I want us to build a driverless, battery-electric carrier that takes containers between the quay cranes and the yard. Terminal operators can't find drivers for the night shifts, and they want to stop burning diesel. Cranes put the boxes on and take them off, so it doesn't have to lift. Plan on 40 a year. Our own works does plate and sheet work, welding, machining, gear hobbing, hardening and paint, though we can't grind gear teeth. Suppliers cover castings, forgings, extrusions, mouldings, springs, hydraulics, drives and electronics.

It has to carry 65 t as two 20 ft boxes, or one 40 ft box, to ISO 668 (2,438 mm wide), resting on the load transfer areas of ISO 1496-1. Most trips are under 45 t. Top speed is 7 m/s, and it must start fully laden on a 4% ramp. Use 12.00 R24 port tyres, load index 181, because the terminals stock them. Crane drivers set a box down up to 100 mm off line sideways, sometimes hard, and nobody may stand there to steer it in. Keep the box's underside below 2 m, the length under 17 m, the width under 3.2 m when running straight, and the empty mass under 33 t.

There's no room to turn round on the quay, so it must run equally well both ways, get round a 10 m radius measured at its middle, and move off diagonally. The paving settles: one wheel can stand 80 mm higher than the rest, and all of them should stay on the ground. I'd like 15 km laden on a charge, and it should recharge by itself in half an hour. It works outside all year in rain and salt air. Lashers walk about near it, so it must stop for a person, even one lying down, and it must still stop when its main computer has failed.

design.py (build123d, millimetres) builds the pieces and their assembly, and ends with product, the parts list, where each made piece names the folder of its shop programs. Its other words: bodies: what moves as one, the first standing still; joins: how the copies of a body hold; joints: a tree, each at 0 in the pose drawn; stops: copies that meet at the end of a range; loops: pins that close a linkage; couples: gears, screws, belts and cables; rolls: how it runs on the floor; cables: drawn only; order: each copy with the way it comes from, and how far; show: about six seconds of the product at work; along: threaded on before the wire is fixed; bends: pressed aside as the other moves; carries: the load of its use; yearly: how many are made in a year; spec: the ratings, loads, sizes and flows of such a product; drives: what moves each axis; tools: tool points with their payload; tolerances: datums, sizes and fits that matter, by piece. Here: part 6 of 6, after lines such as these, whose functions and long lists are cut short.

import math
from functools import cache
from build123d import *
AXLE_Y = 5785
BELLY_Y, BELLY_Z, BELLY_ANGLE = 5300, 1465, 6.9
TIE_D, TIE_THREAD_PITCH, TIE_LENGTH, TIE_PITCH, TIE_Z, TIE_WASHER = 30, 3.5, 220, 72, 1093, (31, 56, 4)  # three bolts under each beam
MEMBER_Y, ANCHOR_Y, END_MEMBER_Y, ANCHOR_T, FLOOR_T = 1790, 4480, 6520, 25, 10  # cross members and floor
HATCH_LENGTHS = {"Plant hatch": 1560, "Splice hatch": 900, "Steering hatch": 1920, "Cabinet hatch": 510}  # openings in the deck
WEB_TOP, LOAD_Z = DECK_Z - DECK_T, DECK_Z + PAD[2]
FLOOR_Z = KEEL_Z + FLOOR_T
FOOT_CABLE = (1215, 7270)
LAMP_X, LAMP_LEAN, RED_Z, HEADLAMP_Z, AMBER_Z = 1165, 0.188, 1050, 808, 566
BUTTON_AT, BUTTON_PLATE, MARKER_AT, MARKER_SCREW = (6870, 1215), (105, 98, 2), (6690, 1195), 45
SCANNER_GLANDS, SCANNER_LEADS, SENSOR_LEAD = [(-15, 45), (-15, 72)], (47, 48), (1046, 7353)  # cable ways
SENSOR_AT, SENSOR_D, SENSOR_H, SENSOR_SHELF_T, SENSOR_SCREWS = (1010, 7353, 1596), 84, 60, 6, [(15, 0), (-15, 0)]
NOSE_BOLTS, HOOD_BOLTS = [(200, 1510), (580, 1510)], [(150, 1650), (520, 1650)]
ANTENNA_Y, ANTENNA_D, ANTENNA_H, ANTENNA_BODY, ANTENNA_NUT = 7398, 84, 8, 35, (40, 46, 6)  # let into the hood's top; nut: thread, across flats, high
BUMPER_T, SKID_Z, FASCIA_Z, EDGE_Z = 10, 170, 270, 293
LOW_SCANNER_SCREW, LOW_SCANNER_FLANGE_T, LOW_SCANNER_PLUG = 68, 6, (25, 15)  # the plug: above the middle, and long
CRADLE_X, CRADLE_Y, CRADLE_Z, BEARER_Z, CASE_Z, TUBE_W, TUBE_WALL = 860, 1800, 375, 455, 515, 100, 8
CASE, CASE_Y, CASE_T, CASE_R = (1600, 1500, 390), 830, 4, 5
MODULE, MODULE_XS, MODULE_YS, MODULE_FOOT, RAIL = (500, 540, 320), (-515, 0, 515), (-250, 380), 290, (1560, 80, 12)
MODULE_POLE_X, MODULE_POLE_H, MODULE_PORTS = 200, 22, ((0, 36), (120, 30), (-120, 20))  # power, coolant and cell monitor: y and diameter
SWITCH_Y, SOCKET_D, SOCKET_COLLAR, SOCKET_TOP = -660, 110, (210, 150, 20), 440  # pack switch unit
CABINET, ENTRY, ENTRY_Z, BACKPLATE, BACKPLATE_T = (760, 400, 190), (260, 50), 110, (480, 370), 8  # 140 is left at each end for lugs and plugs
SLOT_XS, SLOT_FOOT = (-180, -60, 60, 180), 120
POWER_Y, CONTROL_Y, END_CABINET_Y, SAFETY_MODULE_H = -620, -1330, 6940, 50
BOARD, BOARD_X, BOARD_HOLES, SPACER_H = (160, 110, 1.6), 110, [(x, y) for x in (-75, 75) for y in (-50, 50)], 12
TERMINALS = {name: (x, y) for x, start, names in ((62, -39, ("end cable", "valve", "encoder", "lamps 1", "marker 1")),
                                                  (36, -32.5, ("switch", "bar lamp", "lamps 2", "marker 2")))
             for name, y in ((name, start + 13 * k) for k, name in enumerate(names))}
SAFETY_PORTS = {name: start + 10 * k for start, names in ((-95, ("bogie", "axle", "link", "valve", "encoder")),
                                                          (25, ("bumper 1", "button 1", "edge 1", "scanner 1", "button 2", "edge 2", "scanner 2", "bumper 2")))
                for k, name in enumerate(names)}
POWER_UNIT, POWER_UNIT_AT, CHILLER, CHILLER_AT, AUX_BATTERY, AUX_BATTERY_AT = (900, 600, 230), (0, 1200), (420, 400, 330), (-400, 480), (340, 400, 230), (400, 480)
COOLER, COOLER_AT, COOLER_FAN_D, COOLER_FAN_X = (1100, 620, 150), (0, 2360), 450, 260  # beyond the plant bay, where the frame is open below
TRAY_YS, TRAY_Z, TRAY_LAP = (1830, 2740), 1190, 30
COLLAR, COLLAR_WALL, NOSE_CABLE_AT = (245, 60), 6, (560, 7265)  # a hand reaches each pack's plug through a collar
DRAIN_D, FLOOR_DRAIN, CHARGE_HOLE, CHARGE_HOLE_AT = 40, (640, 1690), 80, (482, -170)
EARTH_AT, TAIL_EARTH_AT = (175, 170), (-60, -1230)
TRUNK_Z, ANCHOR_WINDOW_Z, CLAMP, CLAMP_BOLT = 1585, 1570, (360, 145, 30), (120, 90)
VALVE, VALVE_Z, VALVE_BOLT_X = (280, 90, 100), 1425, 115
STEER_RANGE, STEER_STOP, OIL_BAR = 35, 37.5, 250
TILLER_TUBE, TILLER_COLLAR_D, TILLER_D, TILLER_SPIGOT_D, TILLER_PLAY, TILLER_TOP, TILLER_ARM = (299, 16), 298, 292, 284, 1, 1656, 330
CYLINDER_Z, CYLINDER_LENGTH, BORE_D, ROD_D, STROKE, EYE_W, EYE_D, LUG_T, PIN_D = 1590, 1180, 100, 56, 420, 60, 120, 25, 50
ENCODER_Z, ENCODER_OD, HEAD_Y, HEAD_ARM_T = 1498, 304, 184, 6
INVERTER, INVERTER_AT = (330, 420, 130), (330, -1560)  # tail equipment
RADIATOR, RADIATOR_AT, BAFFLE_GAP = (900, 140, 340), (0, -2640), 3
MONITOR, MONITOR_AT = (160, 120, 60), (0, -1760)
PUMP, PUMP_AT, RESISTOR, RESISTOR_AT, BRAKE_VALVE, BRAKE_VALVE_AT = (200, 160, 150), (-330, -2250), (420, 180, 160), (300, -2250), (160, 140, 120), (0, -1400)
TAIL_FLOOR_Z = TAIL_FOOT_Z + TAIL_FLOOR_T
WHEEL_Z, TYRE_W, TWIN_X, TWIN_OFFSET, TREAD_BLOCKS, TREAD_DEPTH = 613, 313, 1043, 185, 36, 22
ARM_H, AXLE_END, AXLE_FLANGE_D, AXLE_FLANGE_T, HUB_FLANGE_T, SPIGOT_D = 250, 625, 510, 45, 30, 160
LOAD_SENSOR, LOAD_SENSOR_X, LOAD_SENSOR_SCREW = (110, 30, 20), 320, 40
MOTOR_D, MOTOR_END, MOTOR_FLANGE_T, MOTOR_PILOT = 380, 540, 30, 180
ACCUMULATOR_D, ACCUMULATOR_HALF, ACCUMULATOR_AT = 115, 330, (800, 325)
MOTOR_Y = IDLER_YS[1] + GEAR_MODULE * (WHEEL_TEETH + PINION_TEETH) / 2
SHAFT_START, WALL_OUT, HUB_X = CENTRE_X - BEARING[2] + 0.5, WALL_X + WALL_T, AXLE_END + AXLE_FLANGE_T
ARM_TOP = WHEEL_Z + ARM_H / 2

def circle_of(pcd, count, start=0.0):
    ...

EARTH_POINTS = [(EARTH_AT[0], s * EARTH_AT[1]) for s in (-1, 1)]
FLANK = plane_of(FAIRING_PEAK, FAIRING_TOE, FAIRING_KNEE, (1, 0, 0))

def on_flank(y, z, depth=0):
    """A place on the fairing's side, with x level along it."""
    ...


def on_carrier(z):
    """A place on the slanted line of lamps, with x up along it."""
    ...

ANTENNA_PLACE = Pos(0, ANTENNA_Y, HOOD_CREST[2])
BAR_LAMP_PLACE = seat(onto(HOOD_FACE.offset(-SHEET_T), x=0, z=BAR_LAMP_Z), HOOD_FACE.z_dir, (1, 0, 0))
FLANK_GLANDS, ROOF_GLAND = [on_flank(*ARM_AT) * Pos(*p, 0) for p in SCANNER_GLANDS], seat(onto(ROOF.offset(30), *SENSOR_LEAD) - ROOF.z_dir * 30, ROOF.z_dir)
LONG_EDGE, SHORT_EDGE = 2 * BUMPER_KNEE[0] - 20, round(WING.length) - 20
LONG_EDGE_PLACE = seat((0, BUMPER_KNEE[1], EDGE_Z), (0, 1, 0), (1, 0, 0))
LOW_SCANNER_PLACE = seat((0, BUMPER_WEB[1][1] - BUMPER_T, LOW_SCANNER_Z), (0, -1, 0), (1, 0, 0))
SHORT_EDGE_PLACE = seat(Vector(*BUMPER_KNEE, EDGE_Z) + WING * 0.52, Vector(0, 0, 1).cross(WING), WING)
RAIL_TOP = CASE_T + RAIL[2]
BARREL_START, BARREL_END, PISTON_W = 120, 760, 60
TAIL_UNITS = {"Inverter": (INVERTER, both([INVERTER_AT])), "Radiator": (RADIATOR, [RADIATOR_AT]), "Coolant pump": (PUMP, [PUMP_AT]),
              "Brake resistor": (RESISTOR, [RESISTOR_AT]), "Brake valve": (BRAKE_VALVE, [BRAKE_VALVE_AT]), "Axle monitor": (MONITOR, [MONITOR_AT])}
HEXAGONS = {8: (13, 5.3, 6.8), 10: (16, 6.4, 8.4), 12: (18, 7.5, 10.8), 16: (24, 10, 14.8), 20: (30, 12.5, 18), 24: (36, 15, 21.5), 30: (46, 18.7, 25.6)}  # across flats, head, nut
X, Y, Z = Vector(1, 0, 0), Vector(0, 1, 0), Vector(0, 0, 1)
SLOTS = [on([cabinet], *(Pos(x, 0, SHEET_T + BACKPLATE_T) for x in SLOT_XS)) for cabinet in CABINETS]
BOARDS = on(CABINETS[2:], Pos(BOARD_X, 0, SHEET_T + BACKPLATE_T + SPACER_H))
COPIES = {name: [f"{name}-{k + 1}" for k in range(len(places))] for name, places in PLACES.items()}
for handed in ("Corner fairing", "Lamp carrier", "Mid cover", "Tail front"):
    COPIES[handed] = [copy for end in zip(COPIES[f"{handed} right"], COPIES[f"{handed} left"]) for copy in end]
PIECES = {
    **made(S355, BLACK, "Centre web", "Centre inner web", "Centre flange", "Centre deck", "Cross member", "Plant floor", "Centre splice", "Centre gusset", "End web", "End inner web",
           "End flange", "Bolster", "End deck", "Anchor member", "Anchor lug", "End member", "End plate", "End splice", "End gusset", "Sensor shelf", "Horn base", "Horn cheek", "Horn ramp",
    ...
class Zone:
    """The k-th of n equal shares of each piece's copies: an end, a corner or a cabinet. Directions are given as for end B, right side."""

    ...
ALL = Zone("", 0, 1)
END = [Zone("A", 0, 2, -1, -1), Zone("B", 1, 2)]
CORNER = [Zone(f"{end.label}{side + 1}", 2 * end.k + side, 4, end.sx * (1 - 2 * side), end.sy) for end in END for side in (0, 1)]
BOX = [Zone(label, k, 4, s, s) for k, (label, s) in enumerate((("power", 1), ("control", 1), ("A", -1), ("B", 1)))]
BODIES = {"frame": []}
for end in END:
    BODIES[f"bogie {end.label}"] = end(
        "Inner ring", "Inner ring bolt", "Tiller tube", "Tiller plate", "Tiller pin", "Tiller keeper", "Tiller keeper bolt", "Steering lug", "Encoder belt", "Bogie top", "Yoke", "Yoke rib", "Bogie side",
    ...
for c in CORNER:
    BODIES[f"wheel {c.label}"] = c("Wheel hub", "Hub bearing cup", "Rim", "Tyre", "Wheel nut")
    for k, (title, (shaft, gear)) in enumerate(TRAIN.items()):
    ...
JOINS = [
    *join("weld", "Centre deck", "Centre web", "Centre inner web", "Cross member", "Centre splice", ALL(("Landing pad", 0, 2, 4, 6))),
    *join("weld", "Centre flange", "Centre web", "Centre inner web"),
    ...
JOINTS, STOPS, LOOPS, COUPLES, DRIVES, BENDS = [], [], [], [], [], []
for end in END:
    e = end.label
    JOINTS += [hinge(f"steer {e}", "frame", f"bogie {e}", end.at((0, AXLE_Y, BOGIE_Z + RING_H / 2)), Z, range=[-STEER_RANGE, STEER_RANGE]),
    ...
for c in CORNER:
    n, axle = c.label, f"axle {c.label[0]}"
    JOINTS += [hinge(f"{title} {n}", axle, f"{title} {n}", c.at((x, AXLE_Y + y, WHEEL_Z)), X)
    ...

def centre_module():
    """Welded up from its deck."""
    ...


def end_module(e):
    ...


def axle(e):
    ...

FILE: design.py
def bogie(e):
    """The axle goes in from below with its wheels on. The mudguards go on last, and come off first when a wheel is changed; the jack stands under the axle arm."""
    corners, steps = CORNER[2 * e.k:2 * e.k + 2], []
    for c in corners:
        steps += [c.group("mudguard", c.first("Mudguard"), c.put(-X, 20, "Mudguard wall"), c.put(X, 30, "Mudguard chamfer"), c.put(X, 20, "Mudguard valance")),
                  c.bring("mudguard", X * 800), *c.along("Mudguard bolt")]
    return e.group("bogie", e.first("Bogie top"), e.put(-Z, 100, "Yoke"), e.put(-Z, 100, "Yoke rib"), e.put(-Z, 350, "Buffer shelf"), e.put(-Z, 400, "Bogie side"), e.put(-Y, 150, "Bulkhead"),
                   e.put(Z, 40, "Inner seat"),
                   e.group("tiller", e.first("Tiller tube"), e.put(-Z, 280, ("Tiller plate", 0)), e.put(Z, 60, ("Tiller plate", 1))), e.bring("tiller", Z * 80),
                   e.put(Z, 30, "Steering lug"), e.put(-Y, 150, "Wheel ledge", "Tail floor"), e.put(Z, 100, "Tail rib", "Radiator baffle"),
                   *(c.put(Z, 700, "Tail front", "Tail side") for c in corners), e.put(-Y, 30, "Tail end"), e.route([-Y * 100, Z * 400], "Tail top"),
                   e.route([Y * 260, Z * 700], "Radiator"), e.put(Z, 700, *(unit for unit in TAIL_UNITS if unit != "Radiator")), *e.along("Tail unit bolt"), *e.along("Tail earth bolt"),
                   *e.along("Tail hatch", 100), *e.along("Hatch screw"), e.put(-Z, 30, "Buffer"), *e.along("Yoke trim", 50), *e.along("Bulkhead trim", 30), e.put(Z, 300, "Tiller clamp"), e.put(Z, 30, "Tiller trim"),
                   e.put(Z, 30, "Inner ring dowel"), e.put(Z, 350, "Outer ring", "Inner ring"), *e.along("Inner ring bolt"), {"put": e("Encoder belt"), "in_place": "wound"},
                   axle(e), e.bring("axle", -Z * 1150), e.put(Y, 580, "Rocker pin"), e.put(Z, 30, "Rocker keeper"), *e.along("Rocker keeper bolt"), *e.along("Grease nipple", 10), *steps)


def steering(e):
    steps = [e.group("encoder", e.first("Encoder arm"), e.put(Z, 20, "Encoder head"), *e.along("Encoder screw")), e.bring("encoder", -Y * 80, Z * 300), *e.along("Encoder arm bolt"),
             e.route([Y * 130, Z * 400], "Steering valve"), *e.along("Valve bolt")]
    for c in CORNER[2 * e.k:2 * e.k + 2]:
        steps += [c.route([X * 155, Z * 250], "Steering barrel", "Steering rod"), c.put(Z, 160, "Anchor pin", "Tiller pin"),
                  c.put(-Y, 15, "Anchor keeper"), c.put(-X, 15, "Tiller keeper"), *c.along("Anchor keeper bolt"), *c.along("Tiller keeper bolt")]
    return steps


def guides(e):
    corners, steps = CORNER[2 * e.k:2 * e.k + 2], []
    for c in corners:
        for k, row in enumerate(("outer", "inner")):
            h = Zone(f"{c.label} {row}", 2 * c.k + k, 8, c.sx, c.sy)
            steps += [h.group("horn", h.first("Horn base"), h.put(X, 40, "Horn cheek"), h.put(X, 120, "Horn rib"), h.put(Z, 40, "Horn ledge"), h.put(Z, 230, "Horn ramp"),
                              h.put(X - Z, 300, "Horn belly"), h.put(-Z, 20, "Horn foot"), *h.along("Horn plug"), *h.along("Reflector"), *h.along("Reflector screw")),
                      h.bring("horn", X * 100), *h.along("Horn bolt")]
        steps += [c.group("end stop", c.first("Stop ramp"), c.put(Y, 30, "Stop back"), c.put(-X, 30, "Stop cheek"), c.put(X, 30, "Stop side")), c.bring("end stop", X * 20, Z * 200), *c.along("Stop bolt")]
    return [*steps, e.put(Z, 220, "Stop tube"), *e.along("Stop tube washer", 90), *e.along("Stop tube screw", 100)]


def nose(e):
    corners, steps = CORNER[2 * e.k:2 * e.k + 2], []
    for c in corners:
        steps += [c.group("corner", c.first("Fairing strut"), c.put(-Y, 30, "Strut outer web"), c.put(-Y, 150, "Strut inner web"), c.put(-Y, 30, "Strut back"),
                          c.put(-Z, 30, "Fairing foot"), c.put(Z, 30, "Strut head"), c.put(X, 500, "Corner fairing"),
                          c.put(Z, 20, "Foot grommet"), c.put(-FLANK.z_dir, 20, "Arm plate"), *c.along("Lip nut", 10), *c.along("Marker nut", 10), *c.along("Sheet grommet", 15),
                          c.put(X, 30, "Scanner arm"), *c.along("Arm screw"), *c.along("Corner scanner", 20), *c.along("Scanner screw"), c.put(FLANK.z_dir, 20, "Marker base", "Marker lens"),
                          *c.along("Marker screw"), *c.along("Button plate"), *c.along("Stop button"), *c.along("Button nut", 50)),
                  c.bring("corner", Z * 50), *c.along("Bumper bolt", 45, [-X * 700, Z * 1300]), *c.along("Bumper nut", 80, [X * 200]),
                  c.group("lamps", c.first("Lamp carrier"), *c.along("Return nut", 10), *c.along("Lamp nut", 10), *c.along("Red lamp"), *c.along("Amber lamp"), *c.along("Lamp screw"), *c.along("Headlamp"), *c.along("Headlamp nut")),
                  c.bring("lamps", Vector(-300, 300, 0)), *c.along("Carrier screw"), *c.along("Return screw")]
    return [e.put(Z, 50, "Upper sensor"), *e.along("Sensor screw"),
            e.group("nose", e.first("Bumper deck"), e.put(-Z, 80, "Bumper fascia"), e.put(-Z, 160, "Bumper web", "Bumper post", "Bumper rib"), e.put(-Z, 30, "Bumper skid"), *e.along("Long safety edge"),
                    *e.along("Short safety edge"), *e.along("Edge screw"), *e.along("Low scanner", 160), *e.along("Low scanner screw"), *steps), e.bring("nose", -Z * 40, Y * 1500), *e.along("Strut bolt", 400, [Y * 700]),
            e.group("end panel", e.first("End panel"), e.put(-Y, 300, "Panel rib"), e.put(-Y, 30, "Panel plate"), *e.along("Panel screw"), *e.along("Panel nut")),
            e.bring("end panel", Y * 450), *e.along("End panel bolt", 160, [Z * 500]),
            e.group("hood", e.first("Hood"), e.put(-Y, 250, "Lamp recess"), *e.along("Bar lamp nut", 10), e.put(-Y, 30, "Hood back"), *e.along("Bar lamp"), *e.along("Bar lamp screw"),
                    *e.along("Antenna"), *e.along("Antenna nut")), e.bring("hood", Y * 250), *e.along("Hood bolt", 160, [Z * 500])]


def cabinet(box, devices, screws):
    board = END[box.k - 2] if box.k > 1 else None
    return [box.group("cabinet", box.first("Cabinet"), box.put(X, 30, ("Cabinet end", 0)), box.put(-X, 30, ("Cabinet end", 1)), box.put(Z, 20, "Cabinet rim"),
                      *box.along("Cable entry", 20)), box.bring("cabinet", Z * 700),
            box.put(Z, 700, "Backplate"), *box.along("Cabinet bolt"), {"put": devices, "from": list(Z), "travel": 700}, {"put": screws, "from": list(Z), "travel": 20},
            *([*board.along("Board spacer", 20), board.put(Z, 300, "IO board"), *board.along("Board screw")] if board else []),
            box.put(Z, 500, "Cabinet lid spacer"), box.put(Z, 500, "Cabinet gasket"), box.put(Z, 500, "Cabinet lid"), *box.along("Cabinet lid screw")]


def battery(e):
    return [e.group("pack", e.first("Battery case"), e.put(X, 30, ("Battery case end", 0)), e.put(-X, 30, ("Battery case end", 1)), e.put(Z, 400, "Module rail"), e.put(Z, 20, "Battery rim"),
                    e.put(X, 30, ("Case lug", 0, 2)), e.put(-X, 30, ("Case lug", 1, 3)), *e.along("Pack vent"), *e.along("Vent nut"), e.put(Z, 20, "Pack drain"),
                    e.put(Z, 400, "Battery module", "Pack switch"), *e.along("Module bolt"), e.put(Z, 20, "Battery lid spacer"), e.put(Z, 60, "Battery gasket", "Socket gasket"),
                    e.put(Z, 60, "Battery lid"), *e.along("Battery lid screw"), *e.along("Socket screw")),
            e.bring("pack", Z * 30, X * 1900), *(e.route([Z * 35, X * s * 300], (name, k, k + 2)) for name in ("Pack washer", "Pack bolt") for k, s in enumerate((1, -1))),
            e.put(Y, 20, "Pack panel"), *e.along("Pack panel screw")]


def covers(c):
    return [c.put(X, 20, "Inner side panel", "Outer side panel"), *c.along("Side panel screw"),
            c.group("mid cover", c.first("Mid cover"), c.put(-X, 450, "Cover shelf"), c.put(-X, 450, "Cover rib")), c.bring("mid cover", X * 200), *c.along("Cover bolt")]


SCREWS = COPIES["Device screw"]
ORDER = [
    centre_module(), ALL.bring("centre module"),
    *(step for e in END for step in (end_module(e), e.bring("end module", Y * 400), *e.along("Splice bolt"), e.route([-Y * 300, -Z * 900], "Splice nut"), *e.along("Tie washer", 10),
                                     *e.along("Tie bolt", TIE_LENGTH + 5), e.route([-Y * 400, Z * 300], "Cable clamp"), *e.along("Clamp screw", then=[-Y * 350, Z * 300]))),
    *(step for e in END for step in (bogie(e), e.bring("bogie", -Z * 400), *e.along("Outer ring bolt"), *steering(e), *guides(e), *nose(e))),
    *cabinet(BOX[0], ALL("Fuse block", "Converter", "Precharge unit", "Main contactors"), SCREWS[:8]),
    *cabinet(BOX[1], ALL("Vehicle controller", "Navigation computer", "Router", "Safety controller"), SCREWS[8:16]),
    *cabinet(BOX[2], END[0]("Ethernet switch", "Safety module"), SCREWS[16:20]),
    *cabinet(BOX[3], END[1]("Ethernet switch", "Safety module"), SCREWS[20:]),
    ALL.put(Z, 700, "Hydraulic power unit", "Battery chiller", "Auxiliary battery", "Plant cooler"), *ALL.along("Plant bolt"), *ALL.along("Cooler bolt"), *ALL.along("Earth bolt"),
    ALL.group("cradle", ALL.first("Cradle side"), ALL.put(Z, 150, "Cradle end", "Cradle bearer"), ALL.put(Z, 100, "Case stop", "Pack seat"), ALL.put(Z, 80, "Cradle post", "Cradle hanger"),
              ALL.put(Z, 700, "Post rib"), ALL.put(Z, 30, "Post head", "Hanger head"), ALL.put(-Z, 30, "Cradle foot"), ALL.put(-Z, 30, "Charging contact"), *ALL.along("Contact bolt")),
    ALL.bring("cradle", -Z * 100), *(step for c in CORNER for step in c.along("Cradle bolt", 60, [X * 300])), *(step for e in END for step in e.along("Hanger bolt", 60, [X * 300])),
    *(step for e in END for step in battery(e)),
    *(step for c in CORNER for step in covers(c)),
    ALL.put(Z, 250, *HATCH_LENGTHS), *ALL.along("Deck screw"), ALL.put(Z, 20, "Centre deck buffer", "End deck buffer"),
]

# ---------------------------------------------------------------- cables and hoses
# 624 V, 513 A peak, insulated from the frame and monitored: two packs of six modules in series, each with its own fuse, feed the main contactors through 2 x 70 mm2 (orange).
#   The precharge unit bridges the contactors; 2 x 95 mm2 run on to the fuse block. The packs stay on board, and come out sideways only for repair.
#   Charging, 400 A: 2 x 120 mm2 and an earth and pilot cable run from the contact under the cradle to the charging contactors, which close only when the vehicle stands mated.
#   Four 2 x 35 mm2 cables (135 A peak, 160 A fuses) run down the tiller tubes to the inverters; two 2 x 10 mm2 feed the hydraulic power unit and the chiller.
#   Each inverter drives one motor (3 x 50 mm2 and earth, 200 A peak) and reads its resolver; the right one of each bogie also switches the brake resistor.
#   Earth bonds (green-yellow, 35 mm2) tie each pack, the power cabinet and each bogie to bolts on the plant floor; each motor cable's earth core bonds its axle.
# 24 V, 125 A: the converter and the auxiliary battery feed the control cabinet, where the vehicle controller fuses each outgoing line.
#   A bogie cable (24 V, CAN) runs from the vehicle controller to each brake valve block, and on to the inverters, the coolant pump and the radiator's fans.
#   Signal cables reach both packs, the hydraulic power unit and the chiller; a fifth fused line runs the plant cooler's fans.
#   An end cable (24 V, CAN) runs from the vehicle controller to each IO board, which drives the lamps, and passes CAN alone to the steering valve and 24 V and CAN to its encoder.
#   The lidars and the antenna take their 24 V and data from the Ethernet switch at their end, which is linked to the navigation computer; the low scanner has both from the safety module.
# Stopping, two channels throughout, and through neither the vehicle controller nor an IO board:
#   A link cable (24 V, safety bus) joins the safety controller to the safety module at each end; both ends stop together, and so does a broken link.
#   Each module reads two stop buttons (two contacts each, test-pulsed), three edges (each with its own lead and 8.2 kOhm end resistor, so that a short or a break shows),
#   the safety outputs of three scanners, and both channels of the steering encoder, by a lead of their own.
#   An axle cable (24 V, safety bus) runs from it down the tiller to the axle monitor, which reads the safety encoder of each motor and the load sensor on each arm.
#   From speed, direction and steering angle so measured, the safety controller picks the scanners' fields, to 14 m at 7 m/s; the low ones lie at 192 mm and find a person lying down.
#   It stops the carrier above the speed that the tyres' weighed load allows, and above 0.15 g in a turn (3.5 m/s at full lock). The edges are the last resort, at creep speed.
#   The module's outputs switch both poles: one is the steering valve's only supply, by a cable of its own; two go down the tiller to the parking brake valve and safe torque off.
#   The safety controller has its own cables to the contactors' coils and mirror contacts and to the power unit's dump valve.
#   So a stop cuts traction and steering, lets the steering's accumulators down, and springs set the brakes.
# 250 bar, 91 l/min a bogie: DN19 hoses feed each steering valve and DN12 its cylinders, cross-connected; past it lies the brake valve block with its accumulator.
#   Two hoses take service and parking pressure to each hub. The hoses into the tiller have swivel ends, and every line is clamped in it.
# Heat: two hoses take the chiller's condenser loop, and two the tank's oil, through the cross member's window to the plant cooler and back.
# A sheathed cable is drawn as one line with all its cores, and plugs, lugs and hose fittings are left off
ORANGE, SHEATH, COOLANT, EARTH = "#f07818 rubber", "black rubber", "#24407a rubber", "#7fb52a rubber"
SPLICE_WINDOW_Z, ARCH_Z, HEAVY_Z, LIGHT_Z, TAIL_WINDOW_Z = 1465, 1700, 1235, 1190, 1060
DEVICE_X, LOW_ENTRY_Z, END_ENTRY_Z = SLOT_XS[-1] + 50, FLOOR_Z + ENTRY_Z, BELLY_Z + ENTRY_Z
BOARD_TOP, SAFETY_MODULE_TOP = BOARDS[1].position.Z + BOARD[2], SLOTS[3][1].position.Z + SAFETY_MODULE_H
INVERTER_TOP, BRAKE_VALVE_TOP, MONITOR_TOP, MOTOR_TOP = TAIL_FLOOR_Z + INVERTER[2], TAIL_FLOOR_Z + BRAKE_VALVE[2], TAIL_FLOOR_Z + MONITOR[2], WHEEL_Z + MOTOR_D / 2
CABLES = []


def cable(zone, d, finish, *route):
    """Lays a cable through corners, each rounded to 3.5 diameters. A name in the route is the body that carries the corners after it."""
    body, corners = "frame", []
    for item in route:
        if isinstance(item, str):
            body = item
        else:
            corners.append((body, Vector(zone.at(item))))
    ways = [(b - a).normalized() for (_, a), (_, b) in zip(corners, corners[1:])]
    through = [(*corners[0], ways[0])]
    for (body, corner), before, after in zip(corners[1:], ways, ways[1:]):
        lead = 3.5 * d * math.tan(math.radians(before.get_angle(after) / 2))
        through += [(body, corner - before * lead, before), (body, corner + after * lead, after)] if lead > d / 8 else [(body, corner, after)]
    through.append((*corners[-1], ways[-1]))
    CABLES.append({"d": d, "finish": finish, "through": [[body, [round(v, 1) for v in point], [round(v, 3) for v in way]] for body, point, way in through]})


def from_cabinet(zone, middle, side, y, reach, top=TRUNK_Z):
    """Out of a cabinet on the plant floor, and up."""
    return [zone.at(p) for p in ((side * DEVICE_X, middle + y, LOW_ENTRY_Z), (side * reach, middle + y, LOW_ENTRY_Z), (side * reach, middle + y, top))]


def trunk(x):
    """Along the frame: clamped at the cross member and the anchor member, and through the splice's window between them."""
    return [(x, MEMBER_Y - 130, TRUNK_Z), (x, MEMBER_Y + 100, TRUNK_Z), (x, 2750, SPLICE_WINDOW_Z), (x, 3300, SPLICE_WINDOW_Z), (x, ANCHOR_Y - 200, ANCHOR_WINDOW_Z)]


def over_tiller(x):
    return [(x, ANCHOR_Y + 250, ANCHOR_WINDOW_Z), (x, AXLE_Y - 500, ARCH_Z)]


def under_bogie(*points):
    return [(x, AXLE_Y + y, z) for x, y, z in points]


def down_tiller(bogie, x, y, lane):
    """Down through the clamp in the tiller tube, and back through yoke and bulkhead into the tail."""
    return [(x, AXLE_Y + y, ARCH_Z), bogie, *under_bogie((x, y, HEAVY_Z), (lane, y, HEAVY_Z), (lane, -300, HEAVY_Z), (lane, -620, TAIL_WINDOW_Z))]

def to_axle(lane, z):
    """From the tail forward through bulkhead and both yokes."""
    drop = HEAVY_Z - z
    return under_bogie((lane, -900, TAIL_WINDOW_Z - drop), (lane, -620, TAIL_WINDOW_Z - drop), (lane, -300, z))


def from_board(plug, reach):
    """Up from a plug of the IO board, and out of the end cabinet."""
    x, y = TERMINALS[plug]
    z = END_ENTRY_Z + (50 - x) / 2
    return [(BOARD_X + x, END_CABINET_Y + y, BOARD_TOP), (BOARD_X + x, END_CABINET_Y + y, z), (reach, END_CABINET_Y + y, z)]


def from_module(port, reach):
    """Up from the safety module, over the IO board and out of the end cabinet."""
    y = END_CABINET_Y + SAFETY_PORTS[port]
    return [(SLOT_XS[1], y, SAFETY_MODULE_TOP), (SLOT_XS[1], y, END_ENTRY_Z), (reach, y, END_ENTRY_Z)]


def behind(place, depth):
    return (place * Pos(0, 0, -depth)).position


# Plant
for e, y in zip(END, (-60, 60)):
    for s in (1, -1):
        socket, slot = e.sy * (CASE_Y + SWITCH_Y), POWER_Y + y + 15 * s
        cable(ALL, 18, ORANGE, (0, socket + 15 * s, CASE_Z + SOCKET_TOP), (0, socket + 15 * s, 1450), (590 - y - 15 * s, socket + 15 * s, 1450), (590 - y - 15 * s, slot, 1450),
              (590 - y - 15 * s, slot, LOW_ENTRY_Z), (DEVICE_X, slot, LOW_ENTRY_Z))
        hose_x = -257 + y / 2.4 + 12 * s
        cable(ALL, 16, COOLANT, (-30, socket + 20 * s, CASE_Z + SOCKET_TOP), (-30, socket + 20 * s, 1470), (hose_x, socket + 20 * s, 1470), (hose_x, CHILLER_AT[1] - 80, 1470),
              (hose_x, CHILLER_AT[1] - 80, FLOOR_Z + CHILLER[2]))
    cable(ALL, 10, EARTH, (30, socket, CASE_Z + SOCKET_TOP), (30, socket, 1145), (*EARTH_POINTS[e.k], 1145), (*EARTH_POINTS[e.k], FLOOR_Z + HEXAGONS[10][1]))
    cable(ALL, 8, SHEATH, (-40, socket, CASE_Z + SOCKET_TOP), (-40, socket, 1420), (-435 + y / 6, socket, 1420), *from_cabinet(ALL, CONTROL_Y, -1, 90 + y / 6, 435 - y / 6, 1420)[::-1])
cable(ALL, 18, ORANGE, *from_cabinet(ALL, POWER_Y, -1, 90, 500, 1480), (-500, CHILLER_AT[1], 1480), (-500, CHILLER_AT[1], FLOOR_Z + CHILLER[2]))
cable(ALL, 22, ORANGE, *from_cabinet(ALL, POWER_Y, -1, 60, 535, 1530), (-535, 780, 1530), (-330, 1030, 1530), (-330, 1030, FLOOR_Z + POWER_UNIT[2] + 110))
cable(ALL, 16, SHEATH, *((SLOT_XS[1], POWER_Y + y, FLOOR_Z + 60) for y in (SLOT_FOOT - 15, 170)), (250, POWER_Y + 170, LOW_ENTRY_Z), (330, POWER_Y + 116, LOW_ENTRY_Z), (445, POWER_Y + 116, LOW_ENTRY_Z),
      (445, POWER_Y + 116, 1500), (445, AUX_BATTERY_AT[1], 1500), (445, AUX_BATTERY_AT[1], FLOOR_Z + AUX_BATTERY[2]))
cable(ALL, 16, SHEATH, *from_cabinet(ALL, CONTROL_Y, 1, 60, 520, 1530), (520, AUX_BATTERY_AT[1], 1530), (520, AUX_BATTERY_AT[1], FLOOR_Z + AUX_BATTERY[2]))
cable(ALL, 8, SHEATH, *from_cabinet(ALL, CONTROL_Y, 1, 95, 440)[:2], *from_cabinet(ALL, POWER_Y, 1, -98, 440)[1::-1])
cable(ALL, 8, SHEATH, *from_cabinet(ALL, CONTROL_Y, 1, 30, 480, 1550), (480, 760, 1550), (-280, 1180, 1550), (-280, 1180, FLOOR_Z + POWER_UNIT[2] + 110))
for d, finish, x, (u, v), slot in ((22, ORANGE, 190, (-13, -8), 23), (22, ORANGE, 250, (13, -8), -23), (12, SHEATH, 280, (0, 22), 97)):
    hole_x, hole_y = CHARGE_HOLE_AT[0] + u, CHARGE_HOLE_AT[1] + v
    cable(ALL, d, finish, (x, 0, BEARER_Z), (x, 0, 960), (hole_x, hole_y, 960), (hole_x, hole_y, 1360 - slot / 2), *from_cabinet(ALL, POWER_Y, 1, slot, hole_x, 1360 - slot / 2)[::-1])
cable(ALL, 10, EARTH, *from_cabinet(ALL, POWER_Y, 1, 0, 422)[:2], (422, EARTH_POINTS[0][1], LOW_ENTRY_Z), (*EARTH_POINTS[0], LOW_ENTRY_Z), (*EARTH_POINTS[0], FLOOR_Z + HEXAGONS[10][1]))
cable(ALL, 8, SHEATH, *from_cabinet(ALL, CONTROL_Y, -1, 40, 640, 1500), (-640, -450, 1500), (-440, -150, 1500), (-440, CHILLER_AT[1], 1500), (-440, CHILLER_AT[1], FLOOR_Z + CHILLER[2]))
cable(ALL, 8, SHEATH, *from_cabinet(ALL, CONTROL_Y, -1, 58, 655, 1500), (-655, -440, 1500), (-460, -140, 1500), (-460, 900, 1500), (-390, 1100, 1500), (-390, 1100, FLOOR_Z + POWER_UNIT[2] + 110))
cooler_y, cooler_top = COOLER_AT[1] - COOLER[1] / 2 + 40, TRAY_Z + FLOOR_T + COOLER[2]
for d, finish, xs, y, top in ((22, COOLANT, (-520, -490), CHILLER_AT[1] + 140, FLOOR_Z + CHILLER[2]), (28, SHEATH, (380, 420), POWER_UNIT_AT[1] + 260, FLOOR_Z + POWER_UNIT[2])):
    for x in xs:
        cable(ALL, d, finish, (x, y, top), (x, y, 1480), (x, cooler_y, 1480), (x, cooler_y, cooler_top))
cable(ALL, 12, SHEATH, *from_cabinet(ALL, CONTROL_Y, 1, -70, 500, 1575), (500, cooler_y, 1575), (500, cooler_y, cooler_top))
for s in (1, -1):
    cable(ALL, 22, ORANGE, (SLOT_XS[3] - 50, POWER_Y + 25 * s, FLOOR_Z + 135), (SLOT_XS[0] + 50, POWER_Y + 25 * s, FLOOR_Z + 135))
for middle, links in ((POWER_Y, ((12, ORANGE), (8, SHEATH), (12, ORANGE))), (CONTROL_Y, ((8, SHEATH),) * 3)):
    for a, b, (d, finish) in zip(SLOT_XS, SLOT_XS[1:], links):
        cable(ALL, d, finish, (a + 50, middle, FLOOR_Z + 35), (b - 50, middle, FLOOR_Z + 35))

# Inside each pack, power, coolant and the cell monitors' bus run from the switch unit through all six modules and back
for e in END:
    for k, ((port_y, port_d), d, finish) in enumerate(zip(MODULE_PORTS, (18, 16, 6), (ORANGE, COOLANT, SHEATH))):
        z, r, pole, (near, far) = CASE_Z + RAIL_TOP + MODULE[2] + 13, port_d / 2, MODULE_XS[2] + MODULE_POLE_X, (CASE_Y + y + port_y for y in MODULE_YS)
        for y in (near, far):
            for a, b in zip(MODULE_XS, MODULE_XS[1:]):
                cable(e, d, finish, (a + MODULE_POLE_X + r, y, z), (b - MODULE_POLE_X - r, y, z))
        bow = pole - r - 70 - 25 * k
        cable(e, d, finish, (pole - r, near, z), (bow, near, z), (bow, far, z), (pole - r, far, z))
        for y, lane, switch_y in ((near, -bow, CASE_Y + SWITCH_Y - 45 + 18 * k), (far, 85 - bow, CASE_Y + SWITCH_Y + 9 + 18 * k)):
            cable(e, d, finish, (r - pole, y, z), (lane, y, z), (lane, switch_y, z), (-math.sqrt((SOCKET_D / 2) ** 2 - (switch_y - CASE_Y - SWITCH_Y) ** 2), switch_y, z))

for e in END:
    bogie, axle_body, k = f"bogie {e.label}", f"axle {e.label}", e.k
    valve_y, valve_top, brake_y = ANCHOR_Y + 85, VALVE_Z + VALVE[1] / 2, BRAKE_VALVE_AT[1]
    cable(e, 14, SHEATH, *from_cabinet(e, CONTROL_Y, -1, 30 * k - 30, 460 + 30 * k), *trunk(0), *over_tiller(0), *down_tiller(bogie, 0, -100, 165),
          *under_bogie((165, -900, TAIL_WINDOW_Z), (0, brake_y + 50, TAIL_WINDOW_Z), (0, brake_y + 50, BRAKE_VALVE_TOP)))
    cable(e, 10, EARTH, e.at((*EARTH_POINTS[k], FLOOR_Z + HEXAGONS[10][1])), e.at((*EARTH_POINTS[k], TRUNK_Z)), *trunk(-155), *over_tiller(-155), *down_tiller(bogie, 0, 105, -165),
          *under_bogie((-165, -900, TAIL_WINDOW_Z), (*TAIL_EARTH_AT, TAIL_WINDOW_Z), (*TAIL_EARTH_AT, TAIL_FLOOR_Z + HEXAGONS[10][1])))
    to_cabinet = lambda x: [*trunk(x), *over_tiller(x), (x, AXLE_Y + 350, ARCH_Z), (x, END_MEMBER_Y - 80, END_ENTRY_Z), (x, END_MEMBER_Y + 80, END_ENTRY_Z)]
    cable(e, 14, SHEATH, *from_cabinet(e, CONTROL_Y, -1, 18 * k - 115, 530 + 30 * k), *to_cabinet(128), (470, END_CABINET_Y - 260, END_ENTRY_Z), *from_board("end cable", 470)[::-1])
    cable(e, 8, SHEATH, *from_cabinet(e, CONTROL_Y, 1, 30 * k - 30, 425 + 15 * k), *to_cabinet(155), (440, END_CABINET_Y - 290, END_ENTRY_Z), *from_module("link", 440)[::-1])
    cable(e, 8, SHEATH, *from_module("bogie", 420), (420, END_CABINET_Y - 240, END_ENTRY_Z), (0, END_MEMBER_Y + 110, END_ENTRY_Z), (0, END_MEMBER_Y - 80, END_ENTRY_Z), (0, AXLE_Y + 350, ARCH_Z + 15),
          *down_tiller(bogie, 0, 0, 190), *under_bogie((190, -900, TAIL_WINDOW_Z), (0, brake_y + 15, TAIL_WINDOW_Z - 25), (0, brake_y + 15, BRAKE_VALVE_TOP)))
    cable(e, 8, SHEATH, *from_module("axle", 430), (430, END_CABINET_Y - 265, END_ENTRY_Z), (-45, END_MEMBER_Y + 95, END_ENTRY_Z), (-45, END_MEMBER_Y - 80, END_ENTRY_Z), (-45, AXLE_Y + 350, ARCH_Z + 15),
          *down_tiller(bogie, -45, -95, -147), *under_bogie((-147, -1300, TAIL_WINDOW_Z), (-30, MONITOR_AT[1] - 30, TAIL_WINDOW_Z), (-30, MONITOR_AT[1] - 30, MONITOR_TOP)))
    cable(e, 8, SHEATH, *from_cabinet(e, CONTROL_Y, -1, 15 * k - 80, 420 + 15 * k), *to_cabinet(-128), (-430, END_CABINET_Y - 260, END_ENTRY_Z), (-430, END_CABINET_Y - 80, END_ENTRY_Z),
          (-DEVICE_X, END_CABINET_Y - 80, END_ENTRY_Z))
    cable(e, 7, SHEATH, behind(ANTENNA_PLACE, ANTENNA_BODY), behind(ANTENNA_PLACE, 100), (-8, 7435, 1620), (-8, 7435, NOSE_BOLTS[0][1] - 6), (-8, 7270, NOSE_BOLTS[0][1] - 6),
          (-440, 7230, 1540), (-440, END_CABINET_Y + 80, END_ENTRY_Z), (-DEVICE_X, END_CABINET_Y + 80, END_ENTRY_Z))
    cable(e, 6, SHEATH, *from_board("switch", SLOT_XS[0] + 50))

    # The steering valve and its encoder each have a lead to the IO board and one to the safety module; bar lamp
    for source, plug, x, shift in ((from_module, "valve", 195, 12), (from_board, "valve", 215, 0), (from_board, "encoder", 235, 0), (from_module, "encoder", 255, 15)):
        start = {"valve": [(85, ANCHOR_Y + 136.5, VALVE_Z + shift), (x, ANCHOR_Y + 136.5, VALVE_Z + shift), (x, ANCHOR_Y + 400, 1510)],
                 "encoder": [(35, AXLE_Y - HEAD_Y - shift, 1515), (x, AXLE_Y - HEAD_Y - shift, 1515)]}[plug]
        cable(e, 7, SHEATH, *start, (x, AXLE_Y + 450, 1510), (x, END_MEMBER_Y - 80, 1550), (x, END_MEMBER_Y + 80, 1550), (x + 280, END_CABINET_Y - 260, 1550), *source(plug, x + 280)[::-1])
    cable(e, 5, SHEATH, *from_board("bar lamp", 415), (415, 7250, NOSE_BOLTS[0][1]), (0, 7290, NOSE_BOLTS[0][1]), (0, 7450, NOSE_BOLTS[0][1]), behind(BAR_LAMP_PLACE, 20), BAR_LAMP_PLACE.position)

    # Tail: coolant runs from the pump through inverters, motors and brake resistor to the radiator
    low, inverter_back, radiator_front = TAIL_FLOOR_Z + 105, INVERTER_AT[1] - INVERTER[1] / 2, RADIATOR_AT[1] + RADIATOR[1] / 2
    for d, finish, x, y0, y1 in ((22, COOLANT, -330, PUMP_AT[1] + PUMP[1] / 2, inverter_back), (22, COOLANT, 250, inverter_back, RESISTOR_AT[1] + RESISTOR[1] / 2),
                                 (22, COOLANT, 400, RESISTOR_AT[1] - RESISTOR[1] / 2, radiator_front), (22, COOLANT, -400, radiator_front, PUMP_AT[1] - PUMP[1] / 2),
                                 (18, ORANGE, 400, inverter_back, RESISTOR_AT[1] + RESISTOR[1] / 2), (8, SHEATH, -270, inverter_back, PUMP_AT[1] + PUMP[1] / 2),
                                 (10, SHEATH, 0, brake_y - BRAKE_VALVE[1] / 2, radiator_front)):
        cable(e, d, finish, bogie, *under_bogie((x, y0, low), (x, y1, low)))
    cable(e, 22, COOLANT, axle_body, *under_bogie((-260, MOTOR_Y, MOTOR_TOP), (-260, MOTOR_Y, MOTOR_TOP + 100), (260, MOTOR_Y, MOTOR_TOP + 100), (260, MOTOR_Y, MOTOR_TOP)))
    bottle_y, bottle_x = ACCUMULATOR_AT[0] + 90, ACCUMULATOR_HALF + 60
    cable(e, 14, SHEATH, bogie, *under_bogie((20, brake_y - 50, BRAKE_VALVE_TOP), (20, brake_y - 50, 900)), *to_axle(360, LIGHT_Z), *under_bogie((360, 300, LIGHT_Z)), axle_body,
          *under_bogie((620, 560, 800), (620, bottle_y, ACCUMULATOR_AT[1]), (bottle_x, bottle_y, ACCUMULATOR_AT[1])))

for c in CORNER:
    bogie, axle_body, side, e = f"bogie {c.label[0]}", f"axle {c.label[0]}", 1 - 2 * (c.k % 2), END[c.k // 2]
    gland_y, gland_top, terminal_y = INVERTER_AT[1] + 150, INVERTER_TOP + 25, MOTOR_Y - MOTOR_D / 2 - 45
    cable(c, 26, ORANGE, *from_cabinet(c, POWER_Y, -1, 30 * c.k - 90, 490 + 35 * c.k), *trunk(95), *over_tiller(95), *down_tiller(bogie, 95, 45, 280),
          *under_bogie((280, gland_y, TAIL_WINDOW_Z), (280, gland_y, gland_top)))
    cable(c, 28, ORANGE, bogie, *under_bogie((380, gland_y, gland_top), (380, gland_y, TAIL_WINDOW_Z)), *to_axle(330, HEAVY_Z), *under_bogie((330, terminal_y, HEAVY_Z)), axle_body,
          *under_bogie((330, terminal_y, WHEEL_Z + 75)))
    cable(c, 8, SHEATH, bogie, *under_bogie((330, gland_y - 80, INVERTER_TOP), (330, gland_y - 80, 950)), *to_axle(305, LIGHT_Z), *under_bogie((305, terminal_y - 20, LIGHT_Z)), axle_body,
          *under_bogie((290, terminal_y - 20, WHEEL_Z + 75)))
    monitor_y = MONITOR_AT[1] + 30
    cable(c, 8, SHEATH, bogie, *under_bogie((60, monitor_y, MONITOR_TOP), (60, monitor_y, 820), (275, -1150, 900)), *to_axle(275, LIGHT_Z), *under_bogie((275, terminal_y + 10, LIGHT_Z)), axle_body,
          *under_bogie((285, terminal_y + 10, WHEEL_Z + 75)))
    cable(c, 6, SHEATH, bogie, *under_bogie((35, monitor_y, MONITOR_TOP), (35, monitor_y, 840), (255, -1150, 920)), *to_axle(255, LIGHT_Z)[:2], axle_body,
          *under_bogie(*((LOAD_SENSOR_X, y, ARM_TOP + LOAD_SENSOR[2] / 2) for y in (-400, -LOAD_SENSOR[1] / 2))))
    cable(c, 22, COOLANT, bogie, *under_bogie((450, gland_y, INVERTER_TOP), (450, gland_y, TAIL_WINDOW_Z)), *to_axle(380, HEAVY_Z), *under_bogie((380, MOTOR_Y, HEAVY_Z)), axle_body,
          *under_bogie((380, MOTOR_Y, MOTOR_TOP)))
    for z in (low, low - 30):  # 24 V and CAN; safe torque off
        cable(c, 8, SHEATH, bogie, *under_bogie((BRAKE_VALVE[0] / 2, brake_y, z), (INVERTER_AT[0] - INVERTER[0] / 2, brake_y, z)))

    # Hydraulics: pressure on the right, return on the left
    port = (-330 + 40 * c.k - 60, POWER_UNIT_AT[1] + 60, FLOOR_Z + POWER_UNIT[2] + 110)
    cable(c, 28, SHEATH, c.at(port), c.at((*port[:2], TRUNK_Z)), *trunk(24), (24, valve_y, ANCHOR_WINDOW_Z), (24, valve_y, valve_top))
    cable(c, 18, SHEATH, (60, valve_y, valve_top), (60, valve_y, ARCH_Z), *down_tiller(bogie, 60, -40, 215),
          *under_bogie((215, -900, TAIL_WINDOW_Z), (55, brake_y + 40, TAIL_WINDOW_Z), (55, brake_y + 40, BRAKE_VALVE_TOP)))
    for x, y, z, along in ((215, valve_y - 20, VALVE_Z - 20, BARREL_START + 15), (180, valve_y + 10, VALVE_Z + 20, BARREL_START + STROKE + PISTON_W - 15)):
        port = (TILLER_ARM - 18, AXLE_Y - CYLINDER_LENGTH + along, CYLINDER_Z + 70)
        cable(c, 20, SHEATH, (VALVE[0] / 2 - 50, y, z), (x, y, z), (x, y, port[2]), f"barrel {c.label}", (x, *port[1:]), port)
    rim = AXLE_FLANGE_D / 2 * math.sqrt(0.5)
    for k in (0, 1):
        lane, port_x, port_y = 395 + 18 * k, HUB_X + 7 + 16 * k, brake_y - 10 - 20 * k
        cable(c, 14, SHEATH, bogie, *under_bogie((55, port_y, BRAKE_VALVE_TOP), (55, port_y, 900 - 20 * k)), *to_axle(lane, LIGHT_Z), *under_bogie((lane, 330, LIGHT_Z)), axle_body,
              *under_bogie((560 + 18 * k, 380, 900), (port_x, rim + 80, WHEEL_Z + rim + 80), (port_x, rim, WHEEL_Z + rim)))

    # Corner: down through the bolster, and out to lamps, stop button, safety edge and lidars
    def to_corner(n, z, start):
        x, y = (a + b for a, b in zip(NOSE_CABLE_AT, circle_of(40, 8)[n]))
        return [*start, (x, y, END_ENTRY_Z), (x, y, z)]

    def corner_lead(n, source, plug):
        """The left corner's cables cross over in front of the cabinet."""
        start = source(f"{plug} {c.label[1]}", 440 + 10 * n)
        return [(side * x, y, z) for x, y, z in start + [(440 + 10 * n, 7220 + 8 * n, END_ENTRY_Z + 20), (-400, 7220 + 8 * n, END_ENTRY_Z + 20)] * (side < 0)]

    def lidar_lead(n):
        start = [(-DEVICE_X, END_CABINET_Y + 20 * n + 10 * side, END_ENTRY_Z), (-490 + 20 * n, END_CABINET_Y + 20 * n + 10 * side, END_ENTRY_Z)]
        return [(side * x, y, z) for x, y, z in start + [(-490 + 20 * n, 7270 + 10 * n, END_ENTRY_Z + 45), (400, 7270 + 10 * n, END_ENTRY_Z + 45)] * (side > 0)]

    # One lead runs from lamp to lamp
    lamp_plug = lambda z, up, depth=0: [behind(on_carrier(z) * Pos(up, 0, 0), d) for d in (75, depth)]
    cable(c, 7, SHEATH, *to_corner(1, 1290, corner_lead(0, from_board, "lamps")), behind(on_carrier(1290), 75), *lamp_plug(RED_Z, 3))
    cable(c, 5, SHEATH, *lamp_plug(RED_Z, -4)[::-1], *lamp_plug(HEADLAMP_Z, 4, 30))
    cable(c, 5, SHEATH, *lamp_plug(HEADLAMP_Z, -4, 30)[::-1], *lamp_plug(AMBER_Z, 0))
    cable(c, 7, SHEATH, *to_corner(6, 1215, corner_lead(1, from_module, "button")), (950, 7120, 1215), behind(on_flank(*BUTTON_AT), 110), behind(on_flank(*BUTTON_AT), 45))
    cable(c, 5, SHEATH, *to_corner(5, 1195, corner_lead(2, from_board, "marker")), (950, 7110, 1185), behind(on_flank(BUTTON_AT[0], 1170), 50), behind(on_flank(*MARKER_AT), 35), on_flank(*MARKER_AT).position)
    through_foot = lambda y, z: [(1100, FOOT_CABLE[1] + y, 1250), (FOOT_CABLE[0], FOOT_CABLE[1] + y, 500), (FOOT_CABLE[0], FOOT_CABLE[1] + y, z)]
    cable(c, 5, SHEATH, *to_corner(0, 1270, corner_lead(3, from_module, "edge")), *through_foot(3.5, EDGE_Z), behind(SHORT_EDGE_PLACE, 40), SHORT_EDGE_PLACE.position)
    # The long edge's lead goes down the right corner, the low scanner's down the left
    long_edge, plug = LONG_EDGE_PLACE * Pos(LONG_EDGE / 2 - 120, 0, 0), LOW_SCANNER_PLACE * Pos(0, LOW_SCANNER_PLUG[0], -LOW_SCANNER_PLUG[1])
    d, last = (5, [behind(long_edge, 50), long_edge.position]) if side > 0 else (7, [behind(plug, 60) + X * 850, behind(plug, 60), plug.position])
    cable(c, d, SHEATH, *to_corner(7, 1255, corner_lead(5, from_module, "bumper")), *through_foot(-3, EDGE_Z - 5), *last)
    for n, z, lead, gland, reach in zip((2, 4), (1320, 1345), (lidar_lead(0), corner_lead(4, from_module, "scanner")), FLANK_GLANDS, SCANNER_LEADS):
        cable(c, 7, SHEATH, *to_corner(n, z, lead), (950, 7330, z), behind(gland, 60), behind(gland, -reach))
    cable(c, 7, SHEATH, *to_corner(3, 1305, lidar_lead(1)), (*tuple(behind(ROOF_GLAND, 50))[:2], 1305), behind(ROOF_GLAND, 50), behind(ROOF_GLAND, -30), (*SENSOR_LEAD, SENSOR_AT[2]))


def steer(a, b):
    return {"steer A": a, "steer B": b}


product = {
    "name": "Driverless port container carrier",
    "yearly": 40,
    "pieces": PIECES,
    "bodies": BODIES,
    "joins": JOINS,
    "joints": JOINTS,
    "stops": STOPS,
    "loops": LOOPS,
    "couples": COUPLES,
    "drives": DRIVES,
    "bends": BENDS,
    "rolls": {"along": [0, -1, 0], "wheels": [[f"wheel {c.label}", *c("Tyre")] for c in CORNER]},
    # In port work a tyre of load index 181 (8.25 t) bears 10.3 t at 7 m/s, 11.1 at 2.8, 11.96 at 1.4, 13.2 creeping and 14.85 standing; at the full payload each has 11.9.
    # So the safety controller, which weighs each twin wheel and adds what a turn shifts outward, allows 7 m/s with up to 52 t aboard, 2.8 with 58 and 1.4 with 65.
    # The payload is two 20 ft boxes, borne by the rails; the tool point stands at their middle
    "tools": [{"on": "Centre deck-1", "at": [0, 0, LOAD_Z], "payload_kg": 65_000}],
    "carries": [{"on": ALL("Landing pad"), "newtons": 638_000}],
    # A gear case is a matched set. Centre plate, frame and wall are bolted up on mandrels through their bearing seats, one side after the other;
    # each dowel hole is then drilled and reamed through plate and frame, or wall and frame, as one, and the pieces are numbered.
    "tolerances": {"together": [["Centre plate", "Case frame"], ["Case frame", "Case wall"]]},
    "cables": CABLES,
    "order": ORDER,
    "show": [{"move": {"roll": 2500}, "seconds": 1.5}, {"move": steer(STEER_RANGE, -STEER_RANGE), "seconds": 1.2}, {"move": steer(-STEER_RANGE, -STEER_RANGE), "seconds": 1.4},
             {"move": steer(0, 0), "seconds": 1}, {"move": {"roll": 0}, "seconds": 1.5}],
    "spec": {"grams": 29_300_000, "volts": 624, "watts": 320_000},
}
